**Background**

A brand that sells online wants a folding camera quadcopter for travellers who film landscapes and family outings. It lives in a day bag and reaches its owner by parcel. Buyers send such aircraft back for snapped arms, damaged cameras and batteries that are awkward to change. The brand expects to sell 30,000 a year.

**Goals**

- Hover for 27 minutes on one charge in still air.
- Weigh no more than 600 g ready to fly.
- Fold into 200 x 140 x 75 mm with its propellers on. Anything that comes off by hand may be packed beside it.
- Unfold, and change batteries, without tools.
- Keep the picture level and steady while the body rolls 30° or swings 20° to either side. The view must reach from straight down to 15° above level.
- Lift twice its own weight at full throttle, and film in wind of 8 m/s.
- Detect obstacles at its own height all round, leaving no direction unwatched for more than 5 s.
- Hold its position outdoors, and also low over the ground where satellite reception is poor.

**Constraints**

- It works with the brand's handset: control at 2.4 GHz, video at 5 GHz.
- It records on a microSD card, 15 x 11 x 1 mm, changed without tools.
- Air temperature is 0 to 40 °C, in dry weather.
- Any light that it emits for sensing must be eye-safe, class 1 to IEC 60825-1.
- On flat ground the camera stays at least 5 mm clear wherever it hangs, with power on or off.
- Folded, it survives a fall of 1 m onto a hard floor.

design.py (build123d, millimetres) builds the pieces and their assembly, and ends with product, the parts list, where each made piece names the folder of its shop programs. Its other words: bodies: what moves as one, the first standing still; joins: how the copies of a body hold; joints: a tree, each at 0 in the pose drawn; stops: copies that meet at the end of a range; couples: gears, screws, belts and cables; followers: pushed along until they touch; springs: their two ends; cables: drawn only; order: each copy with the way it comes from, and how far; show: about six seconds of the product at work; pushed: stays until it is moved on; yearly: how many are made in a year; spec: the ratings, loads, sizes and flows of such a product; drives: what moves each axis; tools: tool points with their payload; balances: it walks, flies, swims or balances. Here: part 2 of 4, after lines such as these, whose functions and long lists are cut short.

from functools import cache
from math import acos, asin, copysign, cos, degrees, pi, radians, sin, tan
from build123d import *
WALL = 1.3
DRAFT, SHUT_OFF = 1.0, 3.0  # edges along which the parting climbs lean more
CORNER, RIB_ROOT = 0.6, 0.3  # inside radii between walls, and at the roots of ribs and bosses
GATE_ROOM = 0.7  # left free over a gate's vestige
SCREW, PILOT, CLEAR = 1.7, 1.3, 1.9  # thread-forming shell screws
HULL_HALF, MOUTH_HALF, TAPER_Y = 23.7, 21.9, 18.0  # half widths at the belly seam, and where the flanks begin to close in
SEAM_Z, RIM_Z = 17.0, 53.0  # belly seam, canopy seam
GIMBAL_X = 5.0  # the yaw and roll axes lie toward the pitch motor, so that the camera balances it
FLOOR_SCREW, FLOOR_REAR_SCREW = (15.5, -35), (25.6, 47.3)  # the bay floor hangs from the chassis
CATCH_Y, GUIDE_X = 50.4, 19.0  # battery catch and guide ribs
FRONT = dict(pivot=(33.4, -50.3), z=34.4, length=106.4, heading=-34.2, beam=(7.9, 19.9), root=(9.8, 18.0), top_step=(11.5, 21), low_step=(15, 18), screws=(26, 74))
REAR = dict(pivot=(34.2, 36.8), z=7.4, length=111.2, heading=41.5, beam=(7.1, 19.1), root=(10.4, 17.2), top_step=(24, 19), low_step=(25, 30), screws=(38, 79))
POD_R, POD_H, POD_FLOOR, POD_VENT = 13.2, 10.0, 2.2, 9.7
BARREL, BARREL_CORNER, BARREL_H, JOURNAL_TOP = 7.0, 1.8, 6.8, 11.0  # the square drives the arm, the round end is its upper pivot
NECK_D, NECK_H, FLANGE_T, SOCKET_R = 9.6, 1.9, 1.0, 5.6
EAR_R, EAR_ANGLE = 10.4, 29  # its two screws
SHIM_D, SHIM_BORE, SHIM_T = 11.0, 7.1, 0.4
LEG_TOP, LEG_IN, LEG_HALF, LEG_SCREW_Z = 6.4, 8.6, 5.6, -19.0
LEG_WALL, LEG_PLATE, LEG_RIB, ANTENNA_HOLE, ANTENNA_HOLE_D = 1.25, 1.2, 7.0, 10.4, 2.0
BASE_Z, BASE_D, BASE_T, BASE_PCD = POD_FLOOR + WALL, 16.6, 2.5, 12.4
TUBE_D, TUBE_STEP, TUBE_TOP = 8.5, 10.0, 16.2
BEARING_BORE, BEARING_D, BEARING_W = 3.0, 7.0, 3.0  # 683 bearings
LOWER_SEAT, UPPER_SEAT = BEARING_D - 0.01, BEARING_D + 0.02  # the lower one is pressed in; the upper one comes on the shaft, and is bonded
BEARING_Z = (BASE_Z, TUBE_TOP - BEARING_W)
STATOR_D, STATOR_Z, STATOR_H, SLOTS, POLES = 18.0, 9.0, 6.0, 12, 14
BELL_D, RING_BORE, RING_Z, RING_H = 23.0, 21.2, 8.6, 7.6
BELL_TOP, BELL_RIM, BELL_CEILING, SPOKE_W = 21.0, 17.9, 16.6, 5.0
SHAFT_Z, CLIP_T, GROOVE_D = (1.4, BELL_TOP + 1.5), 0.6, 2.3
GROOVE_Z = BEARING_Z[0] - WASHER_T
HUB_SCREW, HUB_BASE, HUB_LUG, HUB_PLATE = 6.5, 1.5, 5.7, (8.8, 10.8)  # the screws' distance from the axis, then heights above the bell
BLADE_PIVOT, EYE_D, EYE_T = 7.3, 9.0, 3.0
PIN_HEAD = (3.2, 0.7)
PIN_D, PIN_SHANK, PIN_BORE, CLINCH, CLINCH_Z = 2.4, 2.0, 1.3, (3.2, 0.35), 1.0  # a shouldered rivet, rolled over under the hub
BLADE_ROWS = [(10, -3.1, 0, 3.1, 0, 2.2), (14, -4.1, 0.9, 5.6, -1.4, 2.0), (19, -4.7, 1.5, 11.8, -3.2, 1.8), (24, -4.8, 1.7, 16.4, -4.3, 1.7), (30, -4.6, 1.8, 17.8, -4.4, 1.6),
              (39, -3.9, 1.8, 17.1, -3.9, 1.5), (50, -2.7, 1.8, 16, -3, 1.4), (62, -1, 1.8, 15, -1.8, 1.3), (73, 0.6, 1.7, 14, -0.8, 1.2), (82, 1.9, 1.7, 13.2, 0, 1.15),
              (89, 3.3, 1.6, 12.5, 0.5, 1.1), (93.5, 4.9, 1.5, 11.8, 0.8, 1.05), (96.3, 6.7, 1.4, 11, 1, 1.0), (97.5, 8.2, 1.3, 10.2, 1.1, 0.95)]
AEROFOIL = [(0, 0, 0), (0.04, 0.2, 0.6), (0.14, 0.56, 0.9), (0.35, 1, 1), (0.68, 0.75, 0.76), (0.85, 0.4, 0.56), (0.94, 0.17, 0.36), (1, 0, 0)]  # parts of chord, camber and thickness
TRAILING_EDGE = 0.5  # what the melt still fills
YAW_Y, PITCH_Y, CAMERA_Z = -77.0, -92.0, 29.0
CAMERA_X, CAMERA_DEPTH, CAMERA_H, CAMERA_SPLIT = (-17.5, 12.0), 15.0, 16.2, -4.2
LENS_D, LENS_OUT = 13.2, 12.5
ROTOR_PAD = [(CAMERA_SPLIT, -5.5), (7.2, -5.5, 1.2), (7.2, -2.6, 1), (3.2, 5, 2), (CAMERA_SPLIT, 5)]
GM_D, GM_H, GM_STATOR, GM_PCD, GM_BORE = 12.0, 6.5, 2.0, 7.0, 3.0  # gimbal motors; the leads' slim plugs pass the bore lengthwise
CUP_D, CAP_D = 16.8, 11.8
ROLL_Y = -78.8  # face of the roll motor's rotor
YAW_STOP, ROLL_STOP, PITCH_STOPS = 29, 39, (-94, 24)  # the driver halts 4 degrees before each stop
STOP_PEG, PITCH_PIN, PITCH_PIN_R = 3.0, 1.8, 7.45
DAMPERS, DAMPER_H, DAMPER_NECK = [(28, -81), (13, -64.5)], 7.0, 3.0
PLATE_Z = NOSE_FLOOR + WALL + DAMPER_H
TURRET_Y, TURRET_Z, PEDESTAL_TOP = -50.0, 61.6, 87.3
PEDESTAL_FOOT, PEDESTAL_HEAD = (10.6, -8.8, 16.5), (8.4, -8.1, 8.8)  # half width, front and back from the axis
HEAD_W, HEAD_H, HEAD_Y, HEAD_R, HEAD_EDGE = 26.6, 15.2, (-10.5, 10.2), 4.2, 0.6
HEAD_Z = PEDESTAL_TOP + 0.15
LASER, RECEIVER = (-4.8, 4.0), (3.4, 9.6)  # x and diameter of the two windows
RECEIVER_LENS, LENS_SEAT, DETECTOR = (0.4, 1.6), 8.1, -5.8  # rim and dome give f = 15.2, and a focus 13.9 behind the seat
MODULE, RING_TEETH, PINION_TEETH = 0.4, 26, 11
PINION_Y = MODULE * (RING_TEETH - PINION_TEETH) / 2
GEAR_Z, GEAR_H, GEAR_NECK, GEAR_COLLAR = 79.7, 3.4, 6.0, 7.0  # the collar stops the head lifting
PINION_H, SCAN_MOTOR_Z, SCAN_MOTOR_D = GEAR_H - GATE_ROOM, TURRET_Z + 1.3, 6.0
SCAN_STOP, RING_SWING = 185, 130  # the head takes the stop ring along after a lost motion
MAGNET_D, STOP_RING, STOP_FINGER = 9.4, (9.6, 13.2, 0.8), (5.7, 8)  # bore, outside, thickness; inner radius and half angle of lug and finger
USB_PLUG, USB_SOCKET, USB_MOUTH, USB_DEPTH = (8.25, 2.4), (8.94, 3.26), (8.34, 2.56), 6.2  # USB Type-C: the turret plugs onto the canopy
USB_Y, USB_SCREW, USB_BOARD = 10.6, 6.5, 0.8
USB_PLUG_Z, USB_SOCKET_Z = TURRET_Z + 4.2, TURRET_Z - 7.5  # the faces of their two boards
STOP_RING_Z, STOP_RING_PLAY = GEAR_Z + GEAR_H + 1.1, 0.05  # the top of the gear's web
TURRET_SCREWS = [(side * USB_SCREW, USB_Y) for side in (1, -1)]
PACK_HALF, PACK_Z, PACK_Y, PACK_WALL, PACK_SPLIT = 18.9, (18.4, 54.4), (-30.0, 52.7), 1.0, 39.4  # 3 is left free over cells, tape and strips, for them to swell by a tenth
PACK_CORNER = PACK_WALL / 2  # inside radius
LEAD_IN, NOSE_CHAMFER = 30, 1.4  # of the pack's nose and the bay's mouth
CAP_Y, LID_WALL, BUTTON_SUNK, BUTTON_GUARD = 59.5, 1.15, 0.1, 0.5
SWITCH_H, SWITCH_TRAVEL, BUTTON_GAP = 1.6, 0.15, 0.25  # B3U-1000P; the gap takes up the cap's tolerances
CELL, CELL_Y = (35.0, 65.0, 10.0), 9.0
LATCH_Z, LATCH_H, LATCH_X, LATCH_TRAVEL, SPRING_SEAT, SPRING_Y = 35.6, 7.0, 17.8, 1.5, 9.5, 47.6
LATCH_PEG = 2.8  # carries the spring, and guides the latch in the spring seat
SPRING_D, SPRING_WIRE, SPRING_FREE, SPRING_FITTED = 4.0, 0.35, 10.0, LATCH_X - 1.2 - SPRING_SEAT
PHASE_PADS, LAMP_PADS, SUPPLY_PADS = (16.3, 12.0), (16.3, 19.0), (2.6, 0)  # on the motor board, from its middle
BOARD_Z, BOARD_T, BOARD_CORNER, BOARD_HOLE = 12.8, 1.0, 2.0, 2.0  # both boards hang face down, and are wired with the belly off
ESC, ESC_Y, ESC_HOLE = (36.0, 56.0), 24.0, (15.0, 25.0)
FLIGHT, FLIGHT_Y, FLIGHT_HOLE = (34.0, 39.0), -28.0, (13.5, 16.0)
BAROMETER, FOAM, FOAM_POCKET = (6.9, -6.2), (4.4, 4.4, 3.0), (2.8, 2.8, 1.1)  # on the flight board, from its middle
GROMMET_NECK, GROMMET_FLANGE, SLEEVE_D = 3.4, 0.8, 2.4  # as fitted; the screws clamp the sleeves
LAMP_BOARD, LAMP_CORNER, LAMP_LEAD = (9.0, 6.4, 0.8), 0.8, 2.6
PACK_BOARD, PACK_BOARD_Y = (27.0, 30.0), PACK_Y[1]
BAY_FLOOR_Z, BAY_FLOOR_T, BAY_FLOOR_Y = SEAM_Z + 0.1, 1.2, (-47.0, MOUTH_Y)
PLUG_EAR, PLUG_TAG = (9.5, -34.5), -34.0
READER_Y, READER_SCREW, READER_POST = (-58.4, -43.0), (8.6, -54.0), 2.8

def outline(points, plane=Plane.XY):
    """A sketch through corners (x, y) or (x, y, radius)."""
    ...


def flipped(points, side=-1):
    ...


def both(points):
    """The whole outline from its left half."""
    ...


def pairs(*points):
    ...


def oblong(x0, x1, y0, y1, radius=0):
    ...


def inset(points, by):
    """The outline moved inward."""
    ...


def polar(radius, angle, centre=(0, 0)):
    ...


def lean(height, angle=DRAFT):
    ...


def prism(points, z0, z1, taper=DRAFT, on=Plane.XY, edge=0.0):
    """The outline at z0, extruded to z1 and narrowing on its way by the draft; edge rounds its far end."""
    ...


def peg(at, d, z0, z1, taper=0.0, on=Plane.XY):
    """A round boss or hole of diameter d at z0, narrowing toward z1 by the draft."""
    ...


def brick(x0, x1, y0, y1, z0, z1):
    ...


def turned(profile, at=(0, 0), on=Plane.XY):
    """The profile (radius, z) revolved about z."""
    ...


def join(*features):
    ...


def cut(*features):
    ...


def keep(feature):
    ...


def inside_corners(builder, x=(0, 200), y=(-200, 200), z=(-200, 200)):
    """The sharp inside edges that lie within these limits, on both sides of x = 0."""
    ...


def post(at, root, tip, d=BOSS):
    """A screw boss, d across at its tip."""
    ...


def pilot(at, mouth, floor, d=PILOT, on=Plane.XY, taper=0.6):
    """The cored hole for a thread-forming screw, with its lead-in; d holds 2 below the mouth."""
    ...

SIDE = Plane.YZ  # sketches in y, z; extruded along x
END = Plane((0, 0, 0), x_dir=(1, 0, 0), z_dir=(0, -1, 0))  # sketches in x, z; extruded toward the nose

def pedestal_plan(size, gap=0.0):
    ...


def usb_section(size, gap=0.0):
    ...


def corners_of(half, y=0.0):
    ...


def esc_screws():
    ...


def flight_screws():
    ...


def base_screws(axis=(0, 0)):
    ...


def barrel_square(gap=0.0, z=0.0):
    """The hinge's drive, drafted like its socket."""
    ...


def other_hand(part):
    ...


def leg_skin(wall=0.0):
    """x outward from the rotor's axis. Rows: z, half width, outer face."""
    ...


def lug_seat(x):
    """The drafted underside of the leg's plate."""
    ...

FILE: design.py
@cache
def make_leg():
    low, top = POD_FLOOR - LEG_PLATE, POD_FLOOR - 0.03
    near, (x, y), _ = base_screws()
    half = [(LEG_IN + 0.3, LEG_HALF + 0.2), (1.5, LEG_HALF + 0.2, 2), (x + 1.6, y + 2.1, 2), (x - 2.2, y + 2.1, 1.6), (x - 2.2, y - 2, 1), (near[0] - 2.7, 3.1, 2.5)]
    with BuildPart() as leg:
        add(leg_skin())
        cut(prism([(12, LEG_TOP), (17, LEG_TOP - 3.2), (17, 9), (12, 9)], -9, 9, 0, END))
        cut(peg((0, 0), 2 * POD_R, top, POD_H, -0.55), leg_skin(LEG_WALL) & brick(0, 20, -9, 9, -40, low))
        # A horseshoe under all three motor screws with a deep rib on each side, and the boss for the cover
        ribs = [prism(oblong(side * (LEG_HALF - LEG_WALL), side * (LEG_HALF + 0.19), low - LEG_RIB, top - 0.5), LEG_IN + 0.1, x + 2.3, 0.55, SIDE) for side in (1, -1)]
        slope = prism([(LEG_IN + 0.2, low - LEG_RIB - 0.1), (x + 2, low - 1), (x + 2, -20), (LEG_IN + 0.2, -20)], -9, 9, 0, END)
        plate = prism(half + [(u, -v, *r) for u, v, *r in half[::-1]], low, top) - prism([(LEG_IN, low), (-9, lug_seat(-9)), (-9, 0), (LEG_IN, 0)], -9, 9, 0, END)
        join(plate, *[rib - slope for rib in ribs])
        cut(*[peg(at, 2.2, low - 0.1, 3) for at in base_screws()], peg((ANTENNA_HOLE, 0), ANTENNA_HOLE_D, low - 0.1, 3))
        join(peg((0, LEG_SCREW_Z), 3.2, 13.3, LEG_IN + 1, DRAFT, SIDE))
        cut(pilot((0, LEG_SCREW_Z), LEG_IN + 1, 13.1, 1.05, SIDE))
    return leg.part


def make_leg_cover():
    with BuildPart() as cover:
        add(prism(both([(4.2, -1.3), (3.9, -12), (3.4, -23), (2.85, -FRONT["z"] + 1.4)]), LEG_IN, LEG_IN + 1, 0, SIDE))
        cut(peg((0, LEG_SCREW_Z), 1.6, 0, 20, on=SIDE))
    return cover.part


def make_antenna():
    with BuildPart() as antenna:
        add(prism(oblong(-3, 3, LEG_SCREW_Z + 2.5, -2.5, 0.5), LEG_IN + 1, LEG_IN + 1.6, 0, SIDE))
    return antenna.part


def make_compass():  # far from the gimbal's magnets and the battery's current
    with BuildPart() as compass:
        add(prism(oblong(-2.7, 2.7, LEG_SCREW_Z - 12.5, LEG_SCREW_Z - 3.5, 0.5), LEG_IN + 1, LEG_IN + 1.6, 0, SIDE))
        join(brick(LEG_IN + 1.6, LEG_IN + 2.5, -1.5, 1.5, LEG_SCREW_Z - 12, LEG_SCREW_Z - 9))
    return compass.part


def make_hinge_flange():
    """The fixed part of the spring cam hinge: x points away from the body."""
    ears = [polar(EAR_R, 180 + way * EAR_ANGLE) for way in (1, -1)]
    with BuildPart() as flange:
        with BuildSketch():
            Circle(NECK_D / 2)
            for ear in ears:
                SlotCenterPoint((ear[0] / 2, ear[1] / 2), ear, 3.8)
            with Locations(*ears):
                Circle(CLEAR / 2, mode=Mode.SUBTRACT)
        extrude(amount=-FLANGE_T)
        join(peg((0, 0), NECK_D, 0, NECK_H - 0.02), peg((0, 0), 3, 0, NECK_H + JOURNAL_TOP - 0.8))
    return flange.part


def make_hinge_barrel():  # holds the cam and its springs
    with BuildPart() as barrel:
        add(barrel_square())
        join(peg((0, 0), BARREL - 0.02, BARREL_H, JOURNAL_TOP))
        chamfer(barrel.edges().group_by(Axis.Z)[-1], 0.3)
        cut(peg((0, 0), 3.03, 0, JOURNAL_TOP - 0.75))
    return barrel.part


def make_hinge_shim():
    with BuildPart() as shim:
        add(peg((0, 0), SHIM_D, 0, SHIM_T))
        cut(peg((0, 0), SHIM_BORE, 0, SHIM_T))
    return shim.part


# ---------------------------------------------------------------- rotor drive: z from the pod's underside
def base_profile():
    """Radius and z, round the section: flange, stator seat, and the two bearing seats with their shoulders."""
    lower, upper, low, high = LOWER_SEAT / 2, UPPER_SEAT / 2, BEARING_Z[0] + BEARING_W, BEARING_Z[1]
    outside = [(BASE_D / 2 - 0.3, BASE_Z), (BASE_D / 2, BASE_Z + 0.3), (BASE_D / 2, BASE_Z + BASE_T), (TUBE_STEP / 2, BASE_Z + BASE_T), (TUBE_STEP / 2, STATOR_Z), (TUBE_D / 2, STATOR_Z), (TUBE_D / 2, TUBE_TOP - 0.2), (TUBE_D / 2 - 0.2, TUBE_TOP)]
    inside = [(upper + 0.2, TUBE_TOP), (upper, TUBE_TOP - 0.2), (upper, high), (3, high), (3, low), (lower, low), (lower, BASE_Z + 0.2), (lower + 0.2, BASE_Z)]
    return outside + inside


def make_motor_base():
    with BuildPart() as base:
        revolve(outline(base_profile(), Plane.XZ), Axis.Z)
        cut(*[peg(at, 2, BASE_Z, BASE_Z + BASE_T) for at in base_screws()])
    return base.part


def make_stator():  # twelve wound teeth
    with BuildPart() as stator:
        with BuildSketch(Plane.XY.offset(STATOR_Z)):
            Circle(STATOR_D / 2)
            Circle(STATOR_D / 2 - 0.6, mode=Mode.SUBTRACT)
            with PolarLocations(STATOR_D / 2, SLOTS, 180 / SLOTS):
                Rectangle(2, 1.1, mode=Mode.SUBTRACT)
            with PolarLocations(6.8, SLOTS):
                Rectangle(3.6, 1.3)
            Circle(5.4)
            Circle(TUBE_D / 2 + 0.02, mode=Mode.SUBTRACT)
        extrude(amount=STATOR_H)
        coil = prism(oblong(-1.35, 1.35, STATOR_Z - 1.1, STATOR_Z + STATOR_H + 1.1, 1.1), 5.7, 8.1, 0, SIDE)
        join(*[coil.rotate(Axis.Z, k * 360 / SLOTS) for k in range(SLOTS)])
    return stator.part


def make_magnet_ring():  # plated steel ring
    with BuildPart() as ring:
        add(turned(oblong(RING_BORE / 2, BELL_D / 2, RING_Z, RING_Z + RING_H)))
        with BuildSketch(Plane.XY.offset(STATOR_Z)):
            with PolarLocations(STATOR_D / 2 + 1.0, POLES):
                Rectangle(1.5, 3.3)
        extrude(amount=STATOR_H)
    return ring.part


@cache
def make_bell(stock=0.0):
    """With stock: the casting, before its spigot and shoulder are turned and its holes drilled."""
    rim_z, ceiling = RING_Z + RING_H, BELL_CEILING
    spigot, shoulder = RING_BORE / 2 - 0.02 + stock, rim_z - stock
    with BuildPart() as bell:
        add(turned([(0, TUBE_TOP + 0.05), (2.1, TUBE_TOP + 0.05), (2.4, ceiling), (9.1, ceiling), (9.4, rim_z - 1), (spigot, rim_z - 1), (spigot, shoulder), (BELL_D / 2, shoulder),
                    (BELL_D / 2 - 0.05, BELL_RIM), (BELL_D / 2 - 1, BELL_RIM), (6, BELL_RIM + 0.7), (4.6, BELL_TOP), (0, BELL_TOP)]))
        slope = turned([(0, ceiling), (BELL_D / 2 - 0.03, ceiling), (BELL_D / 2 - 0.1, BELL_RIM + 1.2), (8.3, BELL_TOP), (0, BELL_TOP)])
        spokes = [prism(oblong(-13, 13, -SPOKE_W / 2, SPOKE_W / 2), BELL_RIM - 0.5, BELL_TOP + 1, 4).rotate(Axis.Z, angle) for angle in (0, 90)]
        join(*[spoke & slope for spoke in spokes])
        if not stock:
            cut(peg((0, 0), BEARING_BORE - 0.02, 10, 30), *[peg((0, way * HUB_SCREW), 2, 10, 30) for way in (1, -1)])
    return bell.part


def shaft_profile():
    r, (low, top), groove = BEARING_BORE / 2, SHAFT_Z, GROOVE_Z
    return [(0, low), (r - 0.2, low), (r, low + 0.2), (r, groove - CLIP_T - 0.05), (GROOVE_D / 2, groove - CLIP_T - 0.05), (GROOVE_D / 2, groove), (r, groove), (r, top - 0.3), (r - 0.3, top), (0, top)]


def make_motor_shaft():
    with BuildPart() as shaft:
        revolve(outline(shaft_profile(), Plane.XZ), Axis.Z)
    return shaft.part


def ring_of(bore, outside, width):
    with BuildPart() as ring:
        add(turned(oblong(bore / 2, outside / 2, 0, width)))
    return ring.part


def make_clip():  # DIN 6799 2.3
    with BuildPart() as clip:
        add(turned(oblong(GROOVE_D / 2, 3, 0, CLIP_T)))
        cut(prism([(0, -0.95), (4, -1.3), (4, 1.3), (0, 0.95)], -1, 2, 0))
    return clip.part


# ---------------------------------------------------------------- propeller: z from the bell's top
@cache
def make_hub():
    with BuildPart() as hub:
        quarter = [(BLADE_PIVOT + 3.4, 3.4, 3.2), (4.4, 3.4, 3), (2.2, HUB_SCREW + 2.4, 2)]
        extrude(outline(both([(x, -y, r) for x, y, r in quarter[::-1]] + quarter)), amount=HUB_BASE)
        join(*[peg(at, 6.2, HUB_BASE, HUB_LUG, DRAFT) for at in pairs((BLADE_PIVOT, 0))])
        join(prism(oblong(-2.45, 2.45, -4.1, 4.1, 1.6), HUB_BASE, HUB_PLATE[0]), prism(oblong(-6, 6, -0.7, 0.7), HUB_BASE, HUB_LUG - 0.6))
        cut(peg((0, 0), BEARING_BORE + 0.1, -1, 2), peg((0, 0), 2.8, 2, HUB_PLATE[0] - 1.2, DRAFT))  # pilot on the shaft
        cut(*[peg((0, way * HUB_SCREW), 2.2, -1, 3) for way in (1, -1)], *[peg(at, PIN_SHANK + 0.04, -1, HUB_LUG) for at in pairs((BLADE_PIVOT, 0))])
        cut(*[peg(at, CLINCH[0] + 0.5, 0, CLINCH_Z, 3) for at in pairs((BLADE_PIVOT, 0))])  # room for the rivets' rolled ends
    return hub.part


def make_hub_plate():
    half = [(BLADE_PIVOT + 4.1, 4.1, 4), (3.4, 4.1, 3), (1.6, 3.3, 2)]
    with BuildPart() as plate:
        add(prism(both([(x, -y, r) for x, y, r in half[::-1]] + half), *HUB_PLATE))
        for at in pairs((BLADE_PIVOT, 0)):
            cut(peg(at, PIN_D + 0.04, 0, HUB_PLATE[1]), peg(at, PIN_HEAD[0] + 0.1, HUB_PLATE[1] - PIN_HEAD[1], HUB_PLATE[1]))
    return plate.part


def pin_profile(rolled=True):
    """The shoulder stands on the hub and sets the blade's play; the hollow end is straight until it is rolled over."""
    journal, shank, bore, head, top = PIN_D / 2, PIN_SHANK / 2, PIN_BORE / 2, PIN_HEAD[0] / 2, HUB_PLATE[1]
    rim, low = CLINCH[0] / 2, CLINCH_Z - CLINCH[1]
    tip = CLINCH_Z - CLINCH[1] * (rim ** 2 - bore ** 2) / (shank ** 2 - bore ** 2)
    end = [(bore, low), (rim, low), (rim, CLINCH_Z), (shank, CLINCH_Z)] if rolled else [(bore, tip), (shank, tip)]
    under = top - PIN_HEAD[1]
    return [(0, CLINCH_Z + 0.6), (bore, CLINCH_Z + 0.3), *end, (shank, HUB_LUG), (journal, HUB_LUG), (journal, under), (head, under), (head, top - 0.15), (head - 0.15, top), (0, top)]


def make_blade_pin(rolled=True):
    with BuildPart() as pin:
        revolve(outline(pin_profile(rolled), Plane.XZ), Axis.Z)
    return pin.part

def blade_line(row, face):
    """Points across the chord: the upper face (1), the mean line (0) or the lower face (-1)."""
    radius, lead, lead_z, trail, trail_z, thick = row
    camber = 0.055 * (trail - lead) * min((radius - BLADE_ROWS[0][0]) / 10, 1)
    return [(radius - BLADE_PIVOT, lead + (trail - lead) * at, lead_z + (trail_z - lead_z) * at + camber * (bow - 0.4) + face * (TRAILING_EDGE * at + (thick - TRAILING_EDGE * at) * full) / 2) for at, bow, full in AEROFOIL]


@cache
def make_clockwise_blade():
    """From its pivot along +x."""
    sections = []
    for row in BLADE_ROWS:
        upper, lower = blade_line(row, 1), blade_line(row, -1)
        stations = [at ** 0.5 for at, _, _ in AEROFOIL]
        round_the_nose = Edge.make_spline(lower[:0:-1] + upper, parameters=[-at for at in stations[:0:-1]] + stations)
        sections.append(Wire([round_the_nose, Edge.make_line(upper[-1], lower[-1])]))
    with BuildPart() as blade:
        add(Solid.make_loft(sections))
        join(peg((0, 0), EYE_D, -EYE_T / 2, EYE_T / 2))
        cut(peg((0, 0), PIN_D + 0.06, -2, 2))
    return blade.part


def make_anticlockwise_blade():
    return other_hand(make_clockwise_blade())


# ---------------------------------------------------------------- gimbal
MOTOR_HOLES = [(way * GM_PCD / 2, 0) for way in (1, -1)]
YOKE_SEAT = 1.25  # thickness under the motor screws
YAW_FACE = PLATE_Z - GM_H
PITCH_BASE = CAMERA_X[1] + GM_H
ROLL_FLAT, ROLL_SHOULDER = 6.2, GIMBAL_X + 4  # the roll yoke's flat end from its axis, and the x at which its arm narrows
PITCH_SWING = (PITCH_STOPS[1] - PITCH_STOPS[0]) / 2


def motor_holes(z0, z1, on=Plane.XY):
    return [peg(at, 1.8, z0, z1, on=on) for at in MOTOR_HOLES] + [peg((0, 0), GM_BORE + 0.4, z0, z1, on=on)]


def make_gimbal_stator():  # with its bearings and Hall sensors
    r, bore = GM_D / 2, GM_BORE / 2
    with BuildPart() as stator:
        add(turned([(bore, 0), (r, 0), (r, GM_STATOR), (2.2, GM_STATOR), (2.2, GM_STATOR + 0.3), (4.4, GM_STATOR + 0.3), (4.4, GM_H - 2.3), (2.2, GM_H - 2.3), (2.2, GM_H - 2.05), (bore, GM_H - 2.05)]))
        cut(*[peg(at, 1.6, 0, GM_STATOR + 0.2) for at in MOTOR_HOLES])
    return stator.part


def make_gimbal_rotor():
    r, bore = GM_D / 2, GM_BORE / 2
    with BuildPart() as rotor:
        add(turned([(bore, GM_H), (r - 0.3, GM_H), (r, GM_H - 0.3), (r, GM_STATOR + 0.1), (4.45, GM_STATOR + 0.1), (4.45, GM_H - 2), (bore, GM_H - 2)]))
        cut(*[peg(at, 1.6, GM_H - 2, GM_H) for at in MOTOR_HOLES])
    return rotor.part


def make_damper():  # from the nose floor's top
    neck, top = DAMPER_NECK / 2, DAMPER_H + YOKE_SEAT
    side = [(0.8, -WALL - 1.1), (1.5, -WALL - 1.1), (2.1, -WALL), (neck, -WALL), (neck, 0), (2.3, 0), (3.2, DAMPER_H / 2, 3), (2.3, DAMPER_H), (neck, DAMPER_H), (neck, top), (2.1, top), (1.5, top + 1.1), (0.8, top + 1.1)]
    with BuildPart() as damper:
        add(turned(side + [(0.8, DAMPER_H - 1), (2.2, DAMPER_H / 2), (0.8, 1)]))
    return damper.part


def make_gimbal_plate():  # from the centre line, abreast of the yaw axis; the yoke's back meets its peg at both ends of the yaw
    (x0, y0), (x1, y1) = [(x, y - YAW_Y) for x, y in DAMPERS]
    stop = (GIMBAL_X, (ROLL_Y + GM_H + YOKE_SEAT - YAW_Y + STOP_PEG / 2) / cos(radians(YAW_STOP)))
    with BuildPart() as plate:
        add(prism(both([(x0 + 3, y0 - 3, 2.8), (x0 + 3, y0 + 2, 2.8), (x1 + 2, y1 + 3.2, 3)]), 0, YOKE_SEAT, 0))
        join(post(stop, 0, -GM_H - YOKE_SEAT, STOP_PEG))
        cut(*motor_holes(-1, 2, Plane((GIMBAL_X, 0, 0))), *[peg(at, DAMPER_NECK, -1, 2) for at in pairs((x0, y0), (x1, y1))])
        cut(prism([(-9, -2.5, 1), (-9, 7, 1), (-12, 7, 1), (-21.5, -2.5, 1)], -1, 2, 0))
    return plate.part


def make_yaw_yoke():
    """From the point where the yaw and roll axes cross."""
    top, back = YAW_FACE - CAMERA_Z, ROLL_Y + GM_H - YAW_Y
    with BuildPart() as yoke:
        add(prism(oblong(-6.4, 6.4, -6.4, back + 1, 0)[2:] + [(-6.4, -6.4, 6), (6.4, -6.4, 6)], top - 2, top, 0))
        cut(prism([(-8, top - YOKE_SEAT + lean(8)), (8, top - YOKE_SEAT - lean(8)), (8, 0), (-8, 0)], -9, 9, 0, SIDE))
        join(prism([(-6.4, -6.4, 6), (6.4, -6.4, 6), (6.4, top), (-6.4, top)], -back, -back - YOKE_SEAT, 0, END))
        join(*[prism([(back + 0.5, top - 0.5), (back - 4, top - 0.5), (back - 4, top - 1.6), (back, top - 6.2), (back + 0.5, top - 6.2)], side * 5.4, side * 6.4, 0, SIDE) for side in (1, -1)])
        # The roll yoke's flat end meets this peg at both ends of the roll
        stop = -(ROLL_FLAT + STOP_PEG / 2) / cos(radians(ROLL_STOP))
        join(prism([(stop - 2, -2, 1.8), (-5, -3.6), (-5, 3.6), (stop - 2, 2, 1.8)], -back, -back - YOKE_SEAT, 0, END), peg((stop, 0), STOP_PEG + 2 * lean(GM_H + 0.6, 0.6), -back, GM_H + YOKE_SEAT - back, 0.6, END))
        cut(*motor_holes(top - 2, top + 1), *motor_holes(-back + 0.1, -back - 2, END), prism(oblong(-2.5, 2.5, 7.2, 11.6, 1), -back + 0.1, -back - 2, 0, END))
    return yoke.part


def pitch_housing():
    """The outside of the pitch motor's cup, and the block behind it."""
    back, out, rim = ROLL_Y - PITCH_Y, PITCH_BASE + YOKE_SEAT + 2.5, CAMERA_X[1] + 0.5
    with BuildPart() as skin:
        add(peg((0, 0), CUP_D, rim, out, DRAFT, SIDE))
        chamfer(skin.edges().sort_by(Axis.X)[-1], 1.2)
        join(prism([(0, -6.6), (back, -5.2, 2), (back, 5.2, 2), (0, 6.6)], rim, out - 1.5, 1.5, SIDE))
    return skin.part


def roll_arm_face(x):
    """A point in plan on the drafted front of the roll yoke's arm."""
    return x, ROLL_Y - PITCH_Y - YOKE_SEAT - lean(x - ROLL_SHOULDER)


@cache
def make_roll_yoke():
    """From the point where the lens's axis crosses the pitch axis; its cup holds the pitch motor."""
    back, out = ROLL_Y - PITCH_Y, PITCH_BASE + YOKE_SEAT + 2.5
    rim = CAMERA_X[1] + 0.5
    with BuildPart() as yoke:
        add(pitch_housing())
        flat = GIMBAL_X - ROLL_FLAT
        arm = prism([(flat, -7.4, 0.8), (ROLL_SHOULDER, -6.2, 6), (rim, -4.6), (rim, 4.6), (ROLL_SHOULDER, 6.2, 6), (flat, 7.4, 0.8)], -back, -back + 2, 0, END)
        join(arm - prism([roll_arm_face(-8), roll_arm_face(22), (22, 0), (-8, 0)], -9, 9, 0))
        # Motor seat, cable way and the recess under the cap
        cut(peg((0, 0), GM_D + 0.9, rim - 0.1, PITCH_BASE, DRAFT, SIDE), peg((0, 0), CAP_D - 1, out + 0.1, PITCH_BASE + YOKE_SEAT, DRAFT, SIDE), peg((0, 0), CAP_D + 0.1, out + 0.1, out - 1, 0, SIDE))
        cut(prism([(5, -4.6), (back - 1.45, -3.9, 1), (back - 1.45, 3.9, 1), (5, 4.6)], rim - 0.1, PITCH_BASE + YOKE_SEAT, DRAFT, SIDE))
        cut(prism(oblong(0, 7, -GM_BORE / 2, GM_BORE / 2), PITCH_BASE - 0.1, PITCH_BASE + YOKE_SEAT, 0, SIDE))
        # The camera's pin runs in this notch of the rim, whose ends stop the pitch
        end = PITCH_SWING + degrees(asin((PITCH_PIN / 2 + 0.02) / PITCH_PIN_R))
        cut(prism([(0, 0), polar(20, -end), (20, 0), polar(20, end)], rim - 0.1, rim + 1.7, 0.6, SIDE) & peg((0, 0), CUP_D + 0.6, rim - 0.1, rim + 2, DRAFT, SIDE))
        cut(*motor_holes(PITCH_BASE - 1, PITCH_BASE + 2, Plane(origin=(0, 0, 0), x_dir=(0, 0, 1), z_dir=(1, 0, 0))), *motor_holes(-back - 1, -back + 2.2, END.shift_origin((GIMBAL_X, 0, 0))))
    return yoke.part


def make_pitch_cap():
    with BuildPart() as cap:
        add(peg((0, 0), CAP_D, 0, 1.2))
        chamfer(cap.edges().sort_by(Axis.Z)[-1], 0.35)
    return cap.part


def camera_section(wall=0.0):
    return inset(oblong(CAMERA_X[0], CAMERA_X[1] - 0.2, -CAMERA_H / 2, CAMERA_H / 2, 3.6), wall)


def camera_half(end, edge, wall=0.0):
    """From the split to one end of the camera, or the room inside; distances are toward the nose."""
    split, way = -CAMERA_SPLIT, 1 if end > 0 else -1
    with BuildPart() as half:
        add(prism(camera_section(wall), split - way * wall, end - way * wall, DRAFT, END))
        fillet(half.edges().group_by(Axis.Y)[0 if way > 0 else -1], edge - wall)
    return half.part


@cache
def make_camera_back():
    across = Plane(origin=(0, 0, 0), x_dir=(0, 0, 1), z_dir=(1, 0, 0))
    with BuildPart() as shell:
        add(camera_half(-CAMERA_DEPTH / 2, 2.8))
        join(prism(ROTOR_PAD, CAMERA_X[1] - 1.3, CAMERA_X[1], 0, SIDE))  # pad for the pitch rotor
        join(peg(polar(PITCH_PIN_R, PITCH_STOPS[1] - PITCH_SWING), PITCH_PIN + 0.03, CAMERA_X[1], CAMERA_X[1] + 2, 0.6, SIDE))  # stop pin
        cut(camera_half(-CAMERA_DEPTH / 2, 2.8, 1.1))
        cut(*motor_holes(CAMERA_X[1] - 1.8, CAMERA_X[1] + 1, across), *[peg(at, 3.6, CAMERA_X[0] - 1, CAMERA_X[0] + 2.5, on=across) for at in MOTOR_HOLES])  # and driver holes
    return shell.part


@cache
def make_camera_front():
    front = CAMERA_DEPTH / 2
    with BuildPart() as shell:
        add(camera_half(front, 2.2))
        join(peg((0, 0), LENS_D + 0.2, front - 0.6, LENS_OUT, DRAFT, END))
        chamfer(shell.edges().sort_by(Axis.Y)[0], 0.3)
        cut(camera_half(front, 2.2, 1.1), turned([(0, 5), (5.1, 5), (5, LENS_OUT - 2.2), (4.05, LENS_OUT - 2.2), (4.05, LENS_OUT - 1.1), (5.25, LENS_OUT - 1.1), (5.25, 13), (0, 13)], on=END))
        join(*[prism(oblong(-13, -8, side * 5.3, side * 6.3), front - 0.6, -CAMERA_SPLIT - 1.2, 0, END) for side in (1, -1)])  # locating tongues
    return shell.part


def make_camera_module():  # sensor board with inertial sensor, holder and lens; z toward the nose
    with BuildPart() as module:
        add(prism(oblong(-7.5, 7.5, -5, 5, 1), -1, 0, 0))
        join(prism(oblong(-4.5, 4.5, -4.5, 4.5, 0.5), 0, 3.5, 0), peg((0, 0), 8, 3.5, LENS_OUT - 1.2), brick(-7.2, -4.8, -1.5, 1.5, 0, 0.9))
        cut(peg((0, 0), 6, LENS_OUT - 1.1, LENS_OUT - 2, 55))
    return module.part


def make_camera_glass():  # flat, so that it leaves the module's focus alone
    with BuildPart() as glass:
        add(peg((0, 0), 10.4, 0, 0.7))
    return glass.part


def make_receiver_lens():
    d, (rim, dome) = RECEIVER[1] - 0.1, RECEIVER_LENS
    with BuildPart() as glass:
        with BuildSketch(Plane.XZ):
            with BuildLine():
                Polyline((0, rim + dome), (0, 0), (d / 2, 0), (d / 2, rim))
                TangentArc((0, rim + dome), (d / 2, rim), tangent=(1, 0))
            make_face()
        revolve(axis=Axis.Z)
    return glass.part


# ---------------------------------------------------------------- turret: x and y from its axis
def sector(inner, outer, middle, half, z0, z1):
    """A piece of a ring, half degrees to each side of the middle."""
    with BuildPart() as piece:
        revolve(outline(oblong(inner, outer, z0, z1), Plane.XZ), Axis.Z, 2 * half)
    return piece.part.rotate(Axis.Z, middle - half)


def pedestal_skin(wall=0.0):
    def level(z):
        part = (z - TURRET_Z) / (PEDESTAL_TOP - TURRET_Z)
        return outline(pedestal_plan([a + (b - a) * part for a, b in zip(PEDESTAL_FOOT, PEDESTAL_HEAD)], -wall), Plane.XY.offset(z))

    with BuildPart() as skin:
        loft([level(TURRET_Z - wall), level(PEDESTAL_TOP - wall)], ruled=True)
    return skin.part


def make_pedestal():
    with BuildPart() as pedestal:
        add(pedestal_skin())
        join(peg((0, 0), GEAR_NECK + 2, PEDESTAL_TOP, PEDESTAL_TOP + 0.22))  # thrust ring
        # The toe of the raked back is set in for the gate, deep in the canopy's recess
        toe = lambda back, foot: prism(oblong(-20, 20, -20, PEDESTAL_FOOT[2] - back), foot, PEDESTAL_TOP + 1)
        keep(toe(GATE_ROOM - 0.1, TURRET_Z))
        cut(pedestal_skin(1.2) & toe(1.52, TURRET_Z - 1), peg((0, 0), GEAR_NECK + 0.2, PEDESTAL_TOP - 2, PEDESTAL_TOP + 1))
        # Two ribs under the top stop the ring's finger
        inner, half = STOP_FINGER
        ribs = [sector(inner, 12, way * (RING_SWING + half + 6.1) - 90, 6, STOP_RING_Z + STOP_RING[2] + 0.15, PEDESTAL_TOP - 0.6) for way in (1, -1)]
        join(*[rib & pedestal_skin(0.5) for rib in ribs])
    return pedestal.part


def make_turret_base():
    top, motor = TURRET_Z + 1.2, (0, PINION_Y)
    half, front, back = PEDESTAL_FOOT
    with BuildPart() as base:
        add(prism(pedestal_plan((half - 0.1, front + 0.03, back - 0.36), -1.25), TURRET_Z, top, 0))
        cut(brick(-half, half, back - 1.6 - GATE_ROOM, back, TURRET_Z, top))  # a flat for the gate
        join(peg(motor, 8.5, top, top + 7, DRAFT), *[post(at, top, USB_PLUG_Z) for at in TURRET_SCREWS])
        # Three flats without draft stand the motor upright in its glue, and so set the pinion's mesh
        flats = prism([polar(SCAN_MOTOR_D, angle, motor) for angle in (30, 150, 270)], SCAN_MOTOR_Z, top + 8, 0)
        cut(peg(motor, SCAN_MOTOR_D + 0.3, top + 8, SCAN_MOTOR_Z, 0.6) & flats, peg(motor, SCAN_MOTOR_D + 0.7, top + 7, top + 6.2, 30))
        cut(prism(usb_section(USB_PLUG, 0.12), TURRET_Z - 1, top + 1, 0), *[pilot(at, USB_PLUG_Z, TURRET_Z - 0.1) for at in TURRET_SCREWS])
    return base.part


def usb_board(z0, z1):
    return prism(oblong(-USB_SCREW - 1.8, USB_SCREW + 1.8, USB_Y - 2.4, USB_Y + 2.4, 2), z0, z1, 0) - [peg(at, CLEAR, z0, z1) for at in TURRET_SCREWS]


def make_turret_plug():
    with BuildPart() as plug:
        add(usb_board(USB_PLUG_Z, USB_PLUG_Z + USB_BOARD))
        join(prism(usb_section(USB_PLUG), USB_PLUG_Z, TURRET_Z - USB_DEPTH + 0.2, 0))
        chamfer(plug.edges().group_by(Axis.Z)[0], 0.3)
    return plug.part


def make_turret_socket():
    with BuildPart() as socket:
        add(usb_board(USB_SOCKET_Z - USB_BOARD, USB_SOCKET_Z))
        join(prism(usb_section(USB_SOCKET), USB_SOCKET_Z, TURRET_Z - 0.2, 0))
        cut(prism(usb_section(USB_MOUTH), TURRET_Z, TURRET_Z - USB_DEPTH - 0.2, 0))
    return socket.part


def make_scan_motor():  # 6 mm planetary gear motor
    with BuildPart() as motor:
        add(turned([(0, SCAN_MOTOR_Z), (SCAN_MOTOR_D / 2, SCAN_MOTOR_Z), (SCAN_MOTOR_D / 2, GEAR_Z - 0.5), (0.78, GEAR_Z - 0.5), (0.78, GEAR_Z - 3), (0, GEAR_Z - 3)]))
    return motor.part


def make_stop_ring():
    """The gear's lug runs in its notch; its finger meets the pedestal's ribs."""
    (bore, outside, thick), (inner, half) = STOP_RING, STOP_FINGER
    with BuildPart() as ring:
        add(turned(oblong(bore / 2, outside / 2, STOP_RING_Z + STOP_RING_PLAY, STOP_RING_Z + thick)))
        cut(sector(inner - 0.1, outside, 90, SCAN_STOP - RING_SWING + half, STOP_RING_Z, PEDESTAL_TOP))
        join(sector(inner - 0.2, outside / 2, -90, half, STOP_RING_Z + thick, PEDESTAL_TOP - 1.35))
    return ring.part


def make_angle_sensor():  # its lead is soldered behind the gear
    with BuildPart() as sensor:
        add(peg((0, 0), 10.6, PEDESTAL_TOP - 2.2, PEDESTAL_TOP - 1.2))
        join(prism(oblong(-2.4, 2.4, 3, 7.5, 0.6), PEDESTAL_TOP - 2.2, PEDESTAL_TOP - 1.2, 0))
        cut(peg((0, 0), GEAR_COLLAR + 0.6, GEAR_Z, PEDESTAL_TOP))
    return sensor.part


def flatted(d, z0, z1):
    return peg((0, 0), d, z0, z1) - brick(d / 3, d, -d, d, GEAR_Z, z1 + 1)


def make_scan_output():
    with BuildPart() as output:
        add(flatted(1.5, GEAR_Z - 2.95, GEAR_Z + PINION_H - 0.75))
    return output.part


def involute_teeth(teeth, low, high, thick):
    """A sketch of involute teeth between two radii; thick is a tooth's width on the pitch circle."""
    pitch = MODULE * teeth / 2
    base = pitch * cos(radians(20))
    unwound = lambda r: tan(acos(min(base / r, 1))) - acos(min(base / r, 1))
    half = lambda r: degrees(thick / 2 / pitch + unwound(pitch) - unwound(r))
    start = max(low, base)
    radii = [start + (high - start) * k / 3 for k in range(4)]
    with BuildSketch() as gear:
        with BuildLine():
            for k in range(teeth):
                at, step = k * 360 / teeth, 360 / teeth
                for way in (-1, 1):
                    Spline([polar(r, at + way * half(r)) for r in radii])
                    if low < base:
                        Line(polar(low, at + way * half(start)), polar(start, at + way * half(start)))
                ThreePointArc(polar(high, at - half(high)), polar(high, at), polar(high, at + half(high)))
                ThreePointArc(polar(low, at + half(start)), polar(low, at + step / 2), polar(low, at + step - half(start)))
        make_face()
    return gear.sketch.rotate(Axis.Z, 90)


def make_pinion():  # its closed top takes the gate, whose vestige runs clear of the gear's web
    pitch = MODULE * PINION_TEETH / 2
    with BuildPart() as pinion:
        extrude(involute_teeth(PINION_TEETH, pitch - MODULE, pitch + MODULE, pi * MODULE / 2 - 0.03).moved(Pos(0, 0, GEAR_Z)), amount=PINION_H, dir=(0, 0, 1))
        cut(flatted(1.47, GEAR_Z, GEAR_Z + PINION_H - 0.7))
    return pinion.part


NECK_FLATS, HEAD_WALL, HEAD_RIM = 4.6, 1.5, 1.15


@cache
def make_turret_gear():
    """An internal gear whose hollow neck carries the head."""
    pitch, web = MODULE * RING_TEETH / 2, GEAR_Z + GEAR_H
    floor, collar = HEAD_Z + lean(-HEAD_Y[0]), PEDESTAL_TOP - 1.4
    with BuildPart() as gear:
        add(turned([(1.2, web), (pitch - 1, web), (pitch - 1, GEAR_Z), (pitch + 1.4, GEAR_Z), (pitch + 1.4, STOP_RING_Z), (GEAR_COLLAR / 2, STOP_RING_Z), (GEAR_COLLAR / 2, collar), (GEAR_NECK / 2, collar),
                    (GEAR_NECK / 2, floor + 2.4), (GEAR_NECK / 2 - 0.3, floor + 2.7), (1.2, floor + 2.7)]))
        extrude(involute_teeth(RING_TEETH, pitch - 0.55 * MODULE, pitch + 1.25 * MODULE, pi * MODULE / 2 + 0.06).moved(Pos(0, 0, GEAR_Z)), amount=GEAR_H, dir=(0, 0, 1), mode=Mode.SUBTRACT)
        join(sector(STOP_FINGER[0], pitch + 1.4, 90, STOP_FINGER[1], STOP_RING_Z, STOP_RING_Z + STOP_RING[2]))  # lug for the stop ring
        cut(*[brick(side * NECK_FLATS / 2, side * 4, -4, 4, floor - 0.1, floor + HEAD_WALL + 0.1) for side in (1, -1)])
    return gear.part


def head_section(wall=0.0):
    return inset(oblong(-HEAD_W / 2, HEAD_W / 2, HEAD_Z, HEAD_Z + HEAD_H, HEAD_R), wall)


def make_turret_head():
    front, back = -HEAD_Y[0], -HEAD_Y[1]
    with BuildPart() as head:
        add(prism(head_section(), front, back, DRAFT, END))
        fillet(head.edges().group_by(Axis.Y)[-1], 1.3)
        fillet(head.edges().group_by(Axis.Y)[0], HEAD_EDGE)
        cut(prism(head_section(HEAD_WALL), front + 0.01, back + HEAD_WALL, DRAFT, END, HEAD_WALL / 2), prism(head_section(HEAD_RIM), front + 0.1, front - 1.3, 0, END))
        cut(brick(-NECK_FLATS / 2 - 0.03, NECK_FLATS / 2 + 0.03, HEAD_Y[0] + 1.3, GEAR_NECK / 2 + 0.05, HEAD_Z - 1, HEAD_Z + 2), brick(-GEAR_NECK / 2 - 0.1, GEAR_NECK / 2 + 0.1, HEAD_Y[0] - 1, HEAD_Y[0] + 1.31, HEAD_Z - 1, HEAD_Z + 2))  # slot for the neck
    return head.part


def make_turret_face():
    front, middle = -HEAD_Y[0], HEAD_Z + HEAD_H / 2
    with BuildPart() as face:
        add(prism(head_section(HEAD_RIM + 0.05), front - 1.3, front - 0.1, 0, END))
        join(prism(oblong(-GEAR_NECK / 2, GEAR_NECK / 2, HEAD_Z + 0.03, HEAD_Z + HEAD_WALL), front - 1.3, front - 0.1, 0, END))
        join(prism(oblong(-NECK_FLATS / 2 + 0.05, NECK_FLATS / 2 - 0.05, HEAD_Z + 0.1, HEAD_Z + HEAD_WALL), front - 1.3, GEAR_NECK / 2 + 0.05, 0.6, END))  # tongue that locks the neck in
        cut(*[peg((x, middle), d, front - 2, front + 1, on=END) for x, d in (LASER, RECEIVER)])
    return face.part


def make_ranging_module():  # board with laser and receiver barrels and the detector; z toward the nose
    face, front, (x, d) = DETECTOR - 0.6, -HEAD_Y[0] - 1.3, RECEIVER
    with BuildPart() as module:
        add(prism(oblong(-10, 10, -4.3, 4.3, 2), face - 1, face, 0))
        join(peg((LASER[0], 0), LASER[1] + 1.4, face, front), peg((LASER[0], 0), LASER[1] - 0.1, face, front + 0.9))
        join(turned([(2, face), (2.6, face), (d / 2 + 0.4, LENS_SEAT - 1), (d / 2 + 0.4, front), (d / 2, front), (d / 2, LENS_SEAT), (d / 2 - 0.4, LENS_SEAT)], (x, 0)))
        join(brick(x - 1, x + 1, -1, 1, face, DETECTOR))
        cut(peg((LASER[0], 0), 2.2, -HEAD_Y[0], -HEAD_Y[0] - 1))
    return module.part


# ---------------------------------------------------------------- battery
PACK_PLAN = [(-PACK_HALF, PACK_Y[0], 2), (PACK_HALF, PACK_Y[0], 2), (PACK_HALF, PACK_Y[1]), (-PACK_HALF, PACK_Y[1])]


def nose_chamfer(end, wall=0.0):
    """The lead-in along the top or the bottom of the pack's nose."""
    way = 1 if end > PACK_SPLIT else -1
    run, z = NOSE_CHAMFER / tan(radians(LEAD_IN)), end - way * wall / cos(radians(LEAD_IN))
    return prism([(PACK_Y[0] - run, z - 2 * way * NOSE_CHAMFER), (PACK_Y[0] + 3 * run, z + 2 * way * NOSE_CHAMFER), (PACK_Y[0] - run, z + 2 * way * NOSE_CHAMFER)], -25, 25, 0, SIDE)


def pack_half(end, wall, tail=PACK_Y[1]):
    with BuildPart() as half:
        way = 1 if end > PACK_SPLIT else -1
        add(prism(PACK_PLAN[:2] + [(PACK_HALF, tail), (-PACK_HALF, tail)], PACK_SPLIT, end))
        fillet(half.edges().group_by(Axis.Z)[-1 if way > 0 else 0].sort_by(Axis.Y)[:-1], PACK_CORNER + PACK_WALL)
        room = prism(inset(PACK_PLAN[:2] + [(PACK_HALF, 60, 2), (-PACK_HALF, 60, 2)], wall), PACK_SPLIT - way * 0.01, end - way * wall, edge=PACK_CORNER)
        cut(nose_chamfer(end), room - nose_chamfer(end, wall))
    return half.part


SOCKET = (7.0, 4.8, 6.0)  # half width, length, height
CELL_END = CELL_Y + CELL[1] / 2
PACK_MIDDLE = (PACK_Z[0] + PACK_Z[1]) / 2
PACK_SCREWS, PACK_LAMPS, PACK_BUTTON = pairs((11.2, -12.4)), [(x, 4.5) for x in (-4.5, -1.5, 1.5, 4.5)], (0, -2)  # x, and height from the middle
PACK_PILOT = 3.7
TAB_X, TAB = 6.0, (4.0, 0.5)  # the cells' tabs and the socket's strips are flat, and go through plated slots
CELL_Z = [PACK_Z[0] + PACK_WALL + (k + 0.5) * CELL[2] for k in range(3)]
PACK_OUT, PACK_TAPS, PACK_SENSOR = (5.0, 12.6), (0, -12.4), (0, 9.0)  # solder places of the strips, the two balance wires and the thermistor
TAIL = Plane((0, 0, PACK_MIDDLE), x_dir=(1, 0, 0), z_dir=(0, -1, 0))


def socket_window():
    top = PACK_Z[0] + SOCKET[2]
    plan = oblong(-SOCKET[0] - 0.05, SOCKET[0] + 0.05, PACK_Y[0] - 2, PACK_Y[0] + SOCKET[1] + 0.03)
    return prism(inset(plan, -lean(SOCKET[2] + 0.1, SHUT_OFF)), PACK_Z[0] - 0.1, top, SHUT_OFF)


def latch_window(side):
    foot = LATCH_Z - LATCH_H / 2 - 0.15
    plan = flipped(oblong(PACK_HALF - 1.2, 22, CATCH_Y - 4.3, CATCH_Y), side)
    return prism(inset(plan, -lean(PACK_SPLIT + 0.1 - foot, SHUT_OFF)), PACK_SPLIT + 0.1, foot, SHUT_OFF)


@cache
def make_battery_tub():
    floor = PACK_Z[0] + PACK_WALL
    with BuildPart() as tub:
        add(pack_half(PACK_Z[0], PACK_WALL))
        for side in (1, -1):
            corner = [(PACK_HALF - 0.7, CELL_END + 0.5), (SPRING_SEAT - 1.1, CELL_END + 0.5), (SPRING_SEAT - 1.1, SPRING_Y + 3.2), (SPRING_SEAT + 0.15, SPRING_Y + 3.2), (SPRING_SEAT + 0.15, CELL_END + 1.75), (PACK_HALF - 0.7, CELL_END + 1.75)]
            join(prism(flipped(corner, side), floor - 0.3, PACK_SPLIT - 0.3, 0.55))  # cell stop and spring seat
        join(prism(oblong(-SOCKET[0] - 2, SOCKET[0] + 2, PACK_Y[0] + SOCKET[1] + 0.2, CELL_Y - CELL[1] / 2 - 0.2), floor - 0.3, PACK_Z[0] + SOCKET[2] + 1.5, 0.55))  # guards the cells
        fillet(inside_corners(tub, y=(PACK_Y[0] + SOCKET[1], PACK_Y[1]), z=(0, PACK_SPLIT)), RIB_ROOT)
        for side in (1, -1):
            cut(prism(flipped(oblong(SPRING_SEAT - 2, SPRING_SEAT + 1, SPRING_Y - LATCH_PEG / 2 - 0.1, SPRING_Y + LATCH_PEG / 2 + 0.1), side), PACK_SPLIT, LATCH_Z - LATCH_PEG / 2 - 0.05, 0.55))
        for x, z in PACK_SCREWS:  # the board is screwed on here, and soldered from behind before the cap goes on
            join(prism(oblong(copysign(SPRING_SEAT - 0.5, x), x + copysign(1.9, x), PACK_Y[1] - PACK_PILOT - 0.9, CAP_Y), floor - 0.3, PACK_MIDDLE + z + 1.9, 0.55) - brick(-20, 20, PACK_Y[1], 70, 0, 60))
            cut(pilot((x, z), -PACK_Y[1], PACK_PILOT - PACK_Y[1], on=TAIL))
        cut(socket_window(), latch_window(1), latch_window(-1))
    return tub.part


def lid_end():
    """Bounds the lid's open end, which leans: the roof meets the cap's rim, and the side walls reach into the cap."""
    return prism(oblong(-50, 50, -60, PACK_Y[1] + 0.55), PACK_SPLIT, PACK_Z[1] + 1, SHUT_OFF)


def make_battery_lid():
    with BuildPart() as lid:
        add(pack_half(PACK_Z[1], LID_WALL, PACK_Y[1] + 1))
        keep(lid_end())
        for side in (1, -1):  # locating tongues
            join(*[prism(flipped(oblong(PACK_HALF - 2.6, PACK_HALF - back, -27.4, -24.6), side), PACK_Z[1] - 0.5, end, 0.6) for back, end in ((1.05, PACK_SPLIT - 1.5), (0.7, PACK_SPLIT))])
            join(prism(flipped(oblong(12.3, 13.4, PACK_Y[1] - 3, PACK_Y[1]), side), PACK_Z[1] - 0.5, PACK_MIDDLE + 11.5, 0.55))  # backs the board against the button
    return lid.part


def cap_skin(wall=0.0):
    half, low = MOUTH_HALF - 0.4 - wall, SEAM_Z + 0.15 + wall * 1.95
    with BuildPart() as skin:
        add(prism(oblong(-half, half, low, PACK_Z[1] - wall), -PACK_Y[1] + wall, -CAP_Y + wall, DRAFT, END))
        fillet(skin.edges().group_by(Axis.Y)[-1].filter_by(Axis.Z), 5.6 - wall)
    return skin.part


@cache
def make_battery_cap():
    with BuildPart() as cap:
        add(cap_skin())
        cut(cap_skin(1.2))
        join(*[prism(oblong(-8, 8, z, z + 1.3), -CAP_Y + 0.6, -PACK_Y[1] + 1.5, 0.55, END) for z in (PACK_Z[0] + PACK_WALL - 0.04, PACK_Z[1] - LID_WALL - 1.26)])  # tongues into the case
        stop = LATCH_X - 1.2 - LATCH_TRAVEL  # ribs behind the latches' buttons take the fingers' force
        join(*[prism(flipped(oblong(stop - 1.25, stop, LATCH_Z - 7, LATCH_Z + 7), side), -CAP_Y + 1.0, -PACK_Y[1] - 1.2, 0.55, END) for side in (1, -1)])
        join(turned([(3.1, -CAP_Y), (4.8, -CAP_Y), (4.3, -CAP_Y - BUTTON_GUARD), (3.7, -CAP_Y - BUTTON_GUARD)], PACK_BUTTON, TAIL))  # keeps the thumb that pushes the pack home off the button
        cut(*[peg(at, 1.4, -CAP_Y - 1, -CAP_Y + 2, on=TAIL) for at in PACK_LAMPS], peg(PACK_BUTTON, 6.2, -CAP_Y - 1, -CAP_Y + 2, on=TAIL))
        cut(*[prism(flipped(oblong(LATCH_X + 0.05, 25, LATCH_Z - LATCH_H / 2 - 0.2, LATCH_Z + LATCH_H / 2 + 0.2), side), -PACK_Y[1] + 0.1, -CAP_Y, DRAFT, END) for side in (1, -1)])
    return cap.part


def make_battery_button():
    stem, top = PACK_BOARD_Y + BOARD_T + SWITCH_H + BUTTON_GAP - (CAP_Y - 1.2), 1.2 - BUTTON_SUNK
    with BuildPart() as button:
        add(turned([(0, stem), (1.3, stem), (1.3, -1.0), (3.8, -1.0), (3.8, 0), (2.95, 0), (2.95, top - 0.3), (2.6, top), (0, top)]))
    return button.part


def make_battery_switch():
    with BuildPart() as switch:
        add(brick(-1.5, 1.5, -1.25, 1.25, 0, 1.2))
        cut(peg((0, 0), 1.6, 0.8 - SWITCH_TRAVEL, 2))
    return switch.part


def make_switch_plunger():
    with BuildPart() as plunger:
        add(peg((0, 0), 1.5, 0.8, SWITCH_H))
    return plunger.part

def make_battery_latch():
    """x outward from the inside of the case, y as on the aircraft, z from its middle."""
    half, barb = LATCH_H / 2, GUIDE_X + 1.1 - LATCH_X
    with BuildPart() as latch:
        add(prism(oblong(CELL_END + 2.4, CAP_Y - 2.1, -half - 0.8, half + 0.8, 1), -1.2, 0, 0, SIDE))
        join(prism([(0, CATCH_Y - 4.1), (0.6, CATCH_Y - 4.1), (barb, CATCH_Y - 1.0), (barb, CATCH_Y - 0.1), (0, CATCH_Y - 0.1)], -half, half, 0))
        join(prism(oblong(PACK_Y[1] + 0.2, CAP_Y - 2.05, -half, half, 0.8), 0, 5.4, DRAFT, SIDE))
        join(*[prism(oblong(y - 0.45, y + 0.45, -half + 0.7, half - 0.7), 5.4, 5.9, 20, SIDE) for y in (PACK_Y[1] + 1 + 1.5 * k for k in range(3))])  # grip ribs
        join(peg((SPRING_Y, 0), LATCH_PEG, -1.2, SPRING_SEAT - 1.3 - LATCH_X, 0.6, SIDE))
        cut(prism(oblong(PACK_Y[1] + 1.4, CAP_Y - 3.2, -half + 1.1, half - 1.1, 0.4), -1.3, 4.1, DRAFT, SIDE))
    return latch.part


def make_latch_spring():
    return ring_of(SPRING_D - 2 * SPRING_WIRE, SPRING_D, SPRING_FITTED)


def make_cell():
    with BuildPart() as cell:
        Box(*CELL, align=(Align.CENTER, Align.CENTER, Align.MIN))
        fillet(cell.edges().filter_by(Axis.Y), 2)
    return cell.part


def make_cell_thermistor():
    with BuildPart() as bead:
        add(prism(oblong(-1.2, 1.2, -2, 2, 1), 0, 1.2, 0))
    return bead.part


BLADES_X = (-4.5, -1.5, 1.5, 4.5)


def make_power_socket():
    with BuildPart() as socket:
        add(brick(-SOCKET[0], SOCKET[0], 0, SOCKET[1], 0, SOCKET[2]))
        cut(Pos(0, -PACK_Y[0], -PACK_Z[0] - 0.5) * nose_chamfer(PACK_Z[0]), *[brick(x - 0.4, x + 0.4, -1, 4.1, 1, 5) for x in BLADES_X])
        cut(*[prism([(x - 1, 0), (x + 1, 0), (x, 1.7)], 1, 5, 0) for x in BLADES_X])  # lead-ins
    return socket.part


def make_power_plug():
    with BuildPart() as plug:
        add(brick(-SOCKET[0], SOCKET[0], -7.5, 0.35, 0, SOCKET[2]))
        cut(brick(-9, 9, -0.05, 1, -1, 9))
        join(prism(oblong(-PLUG_EAR[0] - 2, PLUG_EAR[0] + 2, PLUG_EAR[1] - PACK_Y[0] - 2, PLUG_EAR[1] - PACK_Y[0] + 2, 1.9), 0, 1.2, 0), *[brick(x - 0.3, x + 0.3, -1, 3.8, 1.4, 4.8) for x in BLADES_X])
        join(*[brick(x - 1, x + 1, PLUG_TAG - PACK_Y[0] - 0.5, PLUG_TAG - PACK_Y[0], 0, -4) for x, _ in pairs(SUPPLY_PADS)])  # solder tags, which reach through the bay floor
        cut(*[peg(at, CLEAR, -1, 2) for at in pairs((PLUG_EAR[0], PLUG_EAR[1] - PACK_Y[0]))])
    return plug.part


# ---------------------------------------------------------------- boards, modules and their carriers
BAY_FLOOR_PLAN = both([(READER_SCREW[0] + 2, READER_Y[0], 1), (READER_SCREW[0] + 2, BAY_FLOOR_Y[0]), (16, BAY_FLOOR_Y[0], 2), (16, -38.4), (HULL_HALF - WALL - 0.7, -36.4, 1),
                       (HULL_HALF - WALL - 0.2, TAPER_Y), (MOUTH_HALF - WALL - 0.2, BAY_FLOOR_Y[1])])


def floor_line(lift=0.0):
    """The bay floor's top from the side; its end turns down as a ramp for the pack."""
    top = BAY_FLOOR_Z + BAY_FLOOR_T + lift
    knee = BAY_FLOOR_Y[1] - 2.7 + lean(lift, LEAD_IN / 2)
    return [(READER_Y[0] - 20, top), (knee, top), (knee + 6, top - lean(6, LEAD_IN))]


@cache
def make_bay_floor():
    """Carries the pack and its plug above, and both boards and the card reader below."""
    top, back = BAY_FLOOR_Z + BAY_FLOOR_T, BOARD_Z + BOARD_T
    ear_x, ear_y = FLOOR_REAR_SCREW
    with BuildPart() as floor:
        add(prism(floor_line() + floor_line(-BAY_FLOOR_T)[::-1], -25, 25, 0, SIDE))
        keep(prism(BAY_FLOOR_PLAN, 10, 20, 0))
        join(*[prism(flipped(oblong(17.5, 18.7, -33, ear_y), side), BAY_FLOOR_Z, back + 0.5) for side in (1, -1)])
        fillet(inside_corners(floor, x=(17, 19), y=(-34, ear_y + 0.1)), RIB_ROOT)
        for side in (1, -1):
            join(prism(flipped([(17.5, ear_y - 2.2), (ear_x + 2.1, ear_y - 2.2, 2), (ear_x + 2.1, ear_y + 2.2, 2), (17.5, ear_y + 2.2)], side), SEAM_Z, SEAM_Z - BAY_FLOOR_T, 0))
            join(prism(flipped(oblong(17.5, ear_x, ear_y - 2.2, ear_y + 2.2), side), SEAM_Z, BAY_FLOOR_Z, 0) & prism(BAY_FLOOR_PLAN, 10, 20, 0))
        hanging = [(esc_screws(), back), (flight_screws(), back + GROMMET_FLANGE)]
        join(*[post(at, BAY_FLOOR_Z, tip) for places, tip in (*hanging, (pairs(PLUG_EAR), top - 3.3)) for at in places], *[post(at, top, top + READER_POST) for at in pairs(READER_SCREW)])
        cut(*[pilot(at, tip, top + 0.1) for places, tip in hanging for at in places], *[pilot(at, top, top - 3.4) for at in pairs(PLUG_EAR)], *[pilot(at, BAY_FLOOR_Z, top + READER_POST + 0.1) for at in pairs(READER_SCREW)])
        cut(*[peg(at, CLEAR, 10, 20) for at in pairs(FLOOR_SCREW, FLOOR_REAR_SCREW)], prism(oblong(-5, 5, PLUG_TAG - 2, PLUG_TAG + 1.5, 1), 10, 20, 0))
        cut(*[prism(oblong(x - 1, x + 1, y, y + 18, 0.9), 10, 20, 0) for x in (-8, -4, 0, 4, 8) for y in (-24, 2, 24)])
        cut(*[prism(flipped(oblong(18.8, 25, REAR["pivot"][1] - 4, REAR["pivot"][1] + 4), side), 10, 20, 0) for side in (1, -1)])
    return floor.part


def board(size, holes, hole_d, thickness=BOARD_T, corner=BOARD_CORNER):
    with BuildPart() as pcb:
        with BuildSketch():
            RectangleRounded(*size[:2], corner)
            if holes:
                with Locations(*holes):
                    Circle(hole_d / 2, mode=Mode.SUBTRACT)
        extrude(amount=thickness)
    return pcb.part


def make_motor_board():
    return board(ESC, corners_of(ESC_HOLE), BOARD_HOLE)


def make_flight_board():
    return board(FLIGHT, corners_of(FLIGHT_HOLE), GROMMET_NECK)


def make_lamp_board():
    return board(LAMP_BOARD, [], 0, LAMP_BOARD[2], LAMP_CORNER)


def make_battery_board():
    return board(PACK_BOARD, flipped(PACK_SCREWS), BOARD_HOLE)


def make_grommet():
    neck, bore, low, top = GROMMET_NECK / 2, SLEEVE_D / 2, -GROMMET_FLANGE, BOARD_T + GROMMET_FLANGE
    with BuildPart() as grommet:
        add(turned([(bore, low), (2.4, low), (2.4, 0), (neck, 0), (neck, BOARD_T), (2.4, BOARD_T), (2.4, top), (bore, top)]))
    return grommet.part


def make_barometer_foam():  # keeps the rotors' wash and daylight from the belly's vents off the barometer
    with BuildPart() as foam:
        Box(*FOAM, align=(Align.CENTER, Align.CENTER, Align.MIN))
        Box(*FOAM_POCKET, align=(Align.CENTER, Align.CENTER, Align.MIN), mode=Mode.SUBTRACT)
    return foam.part
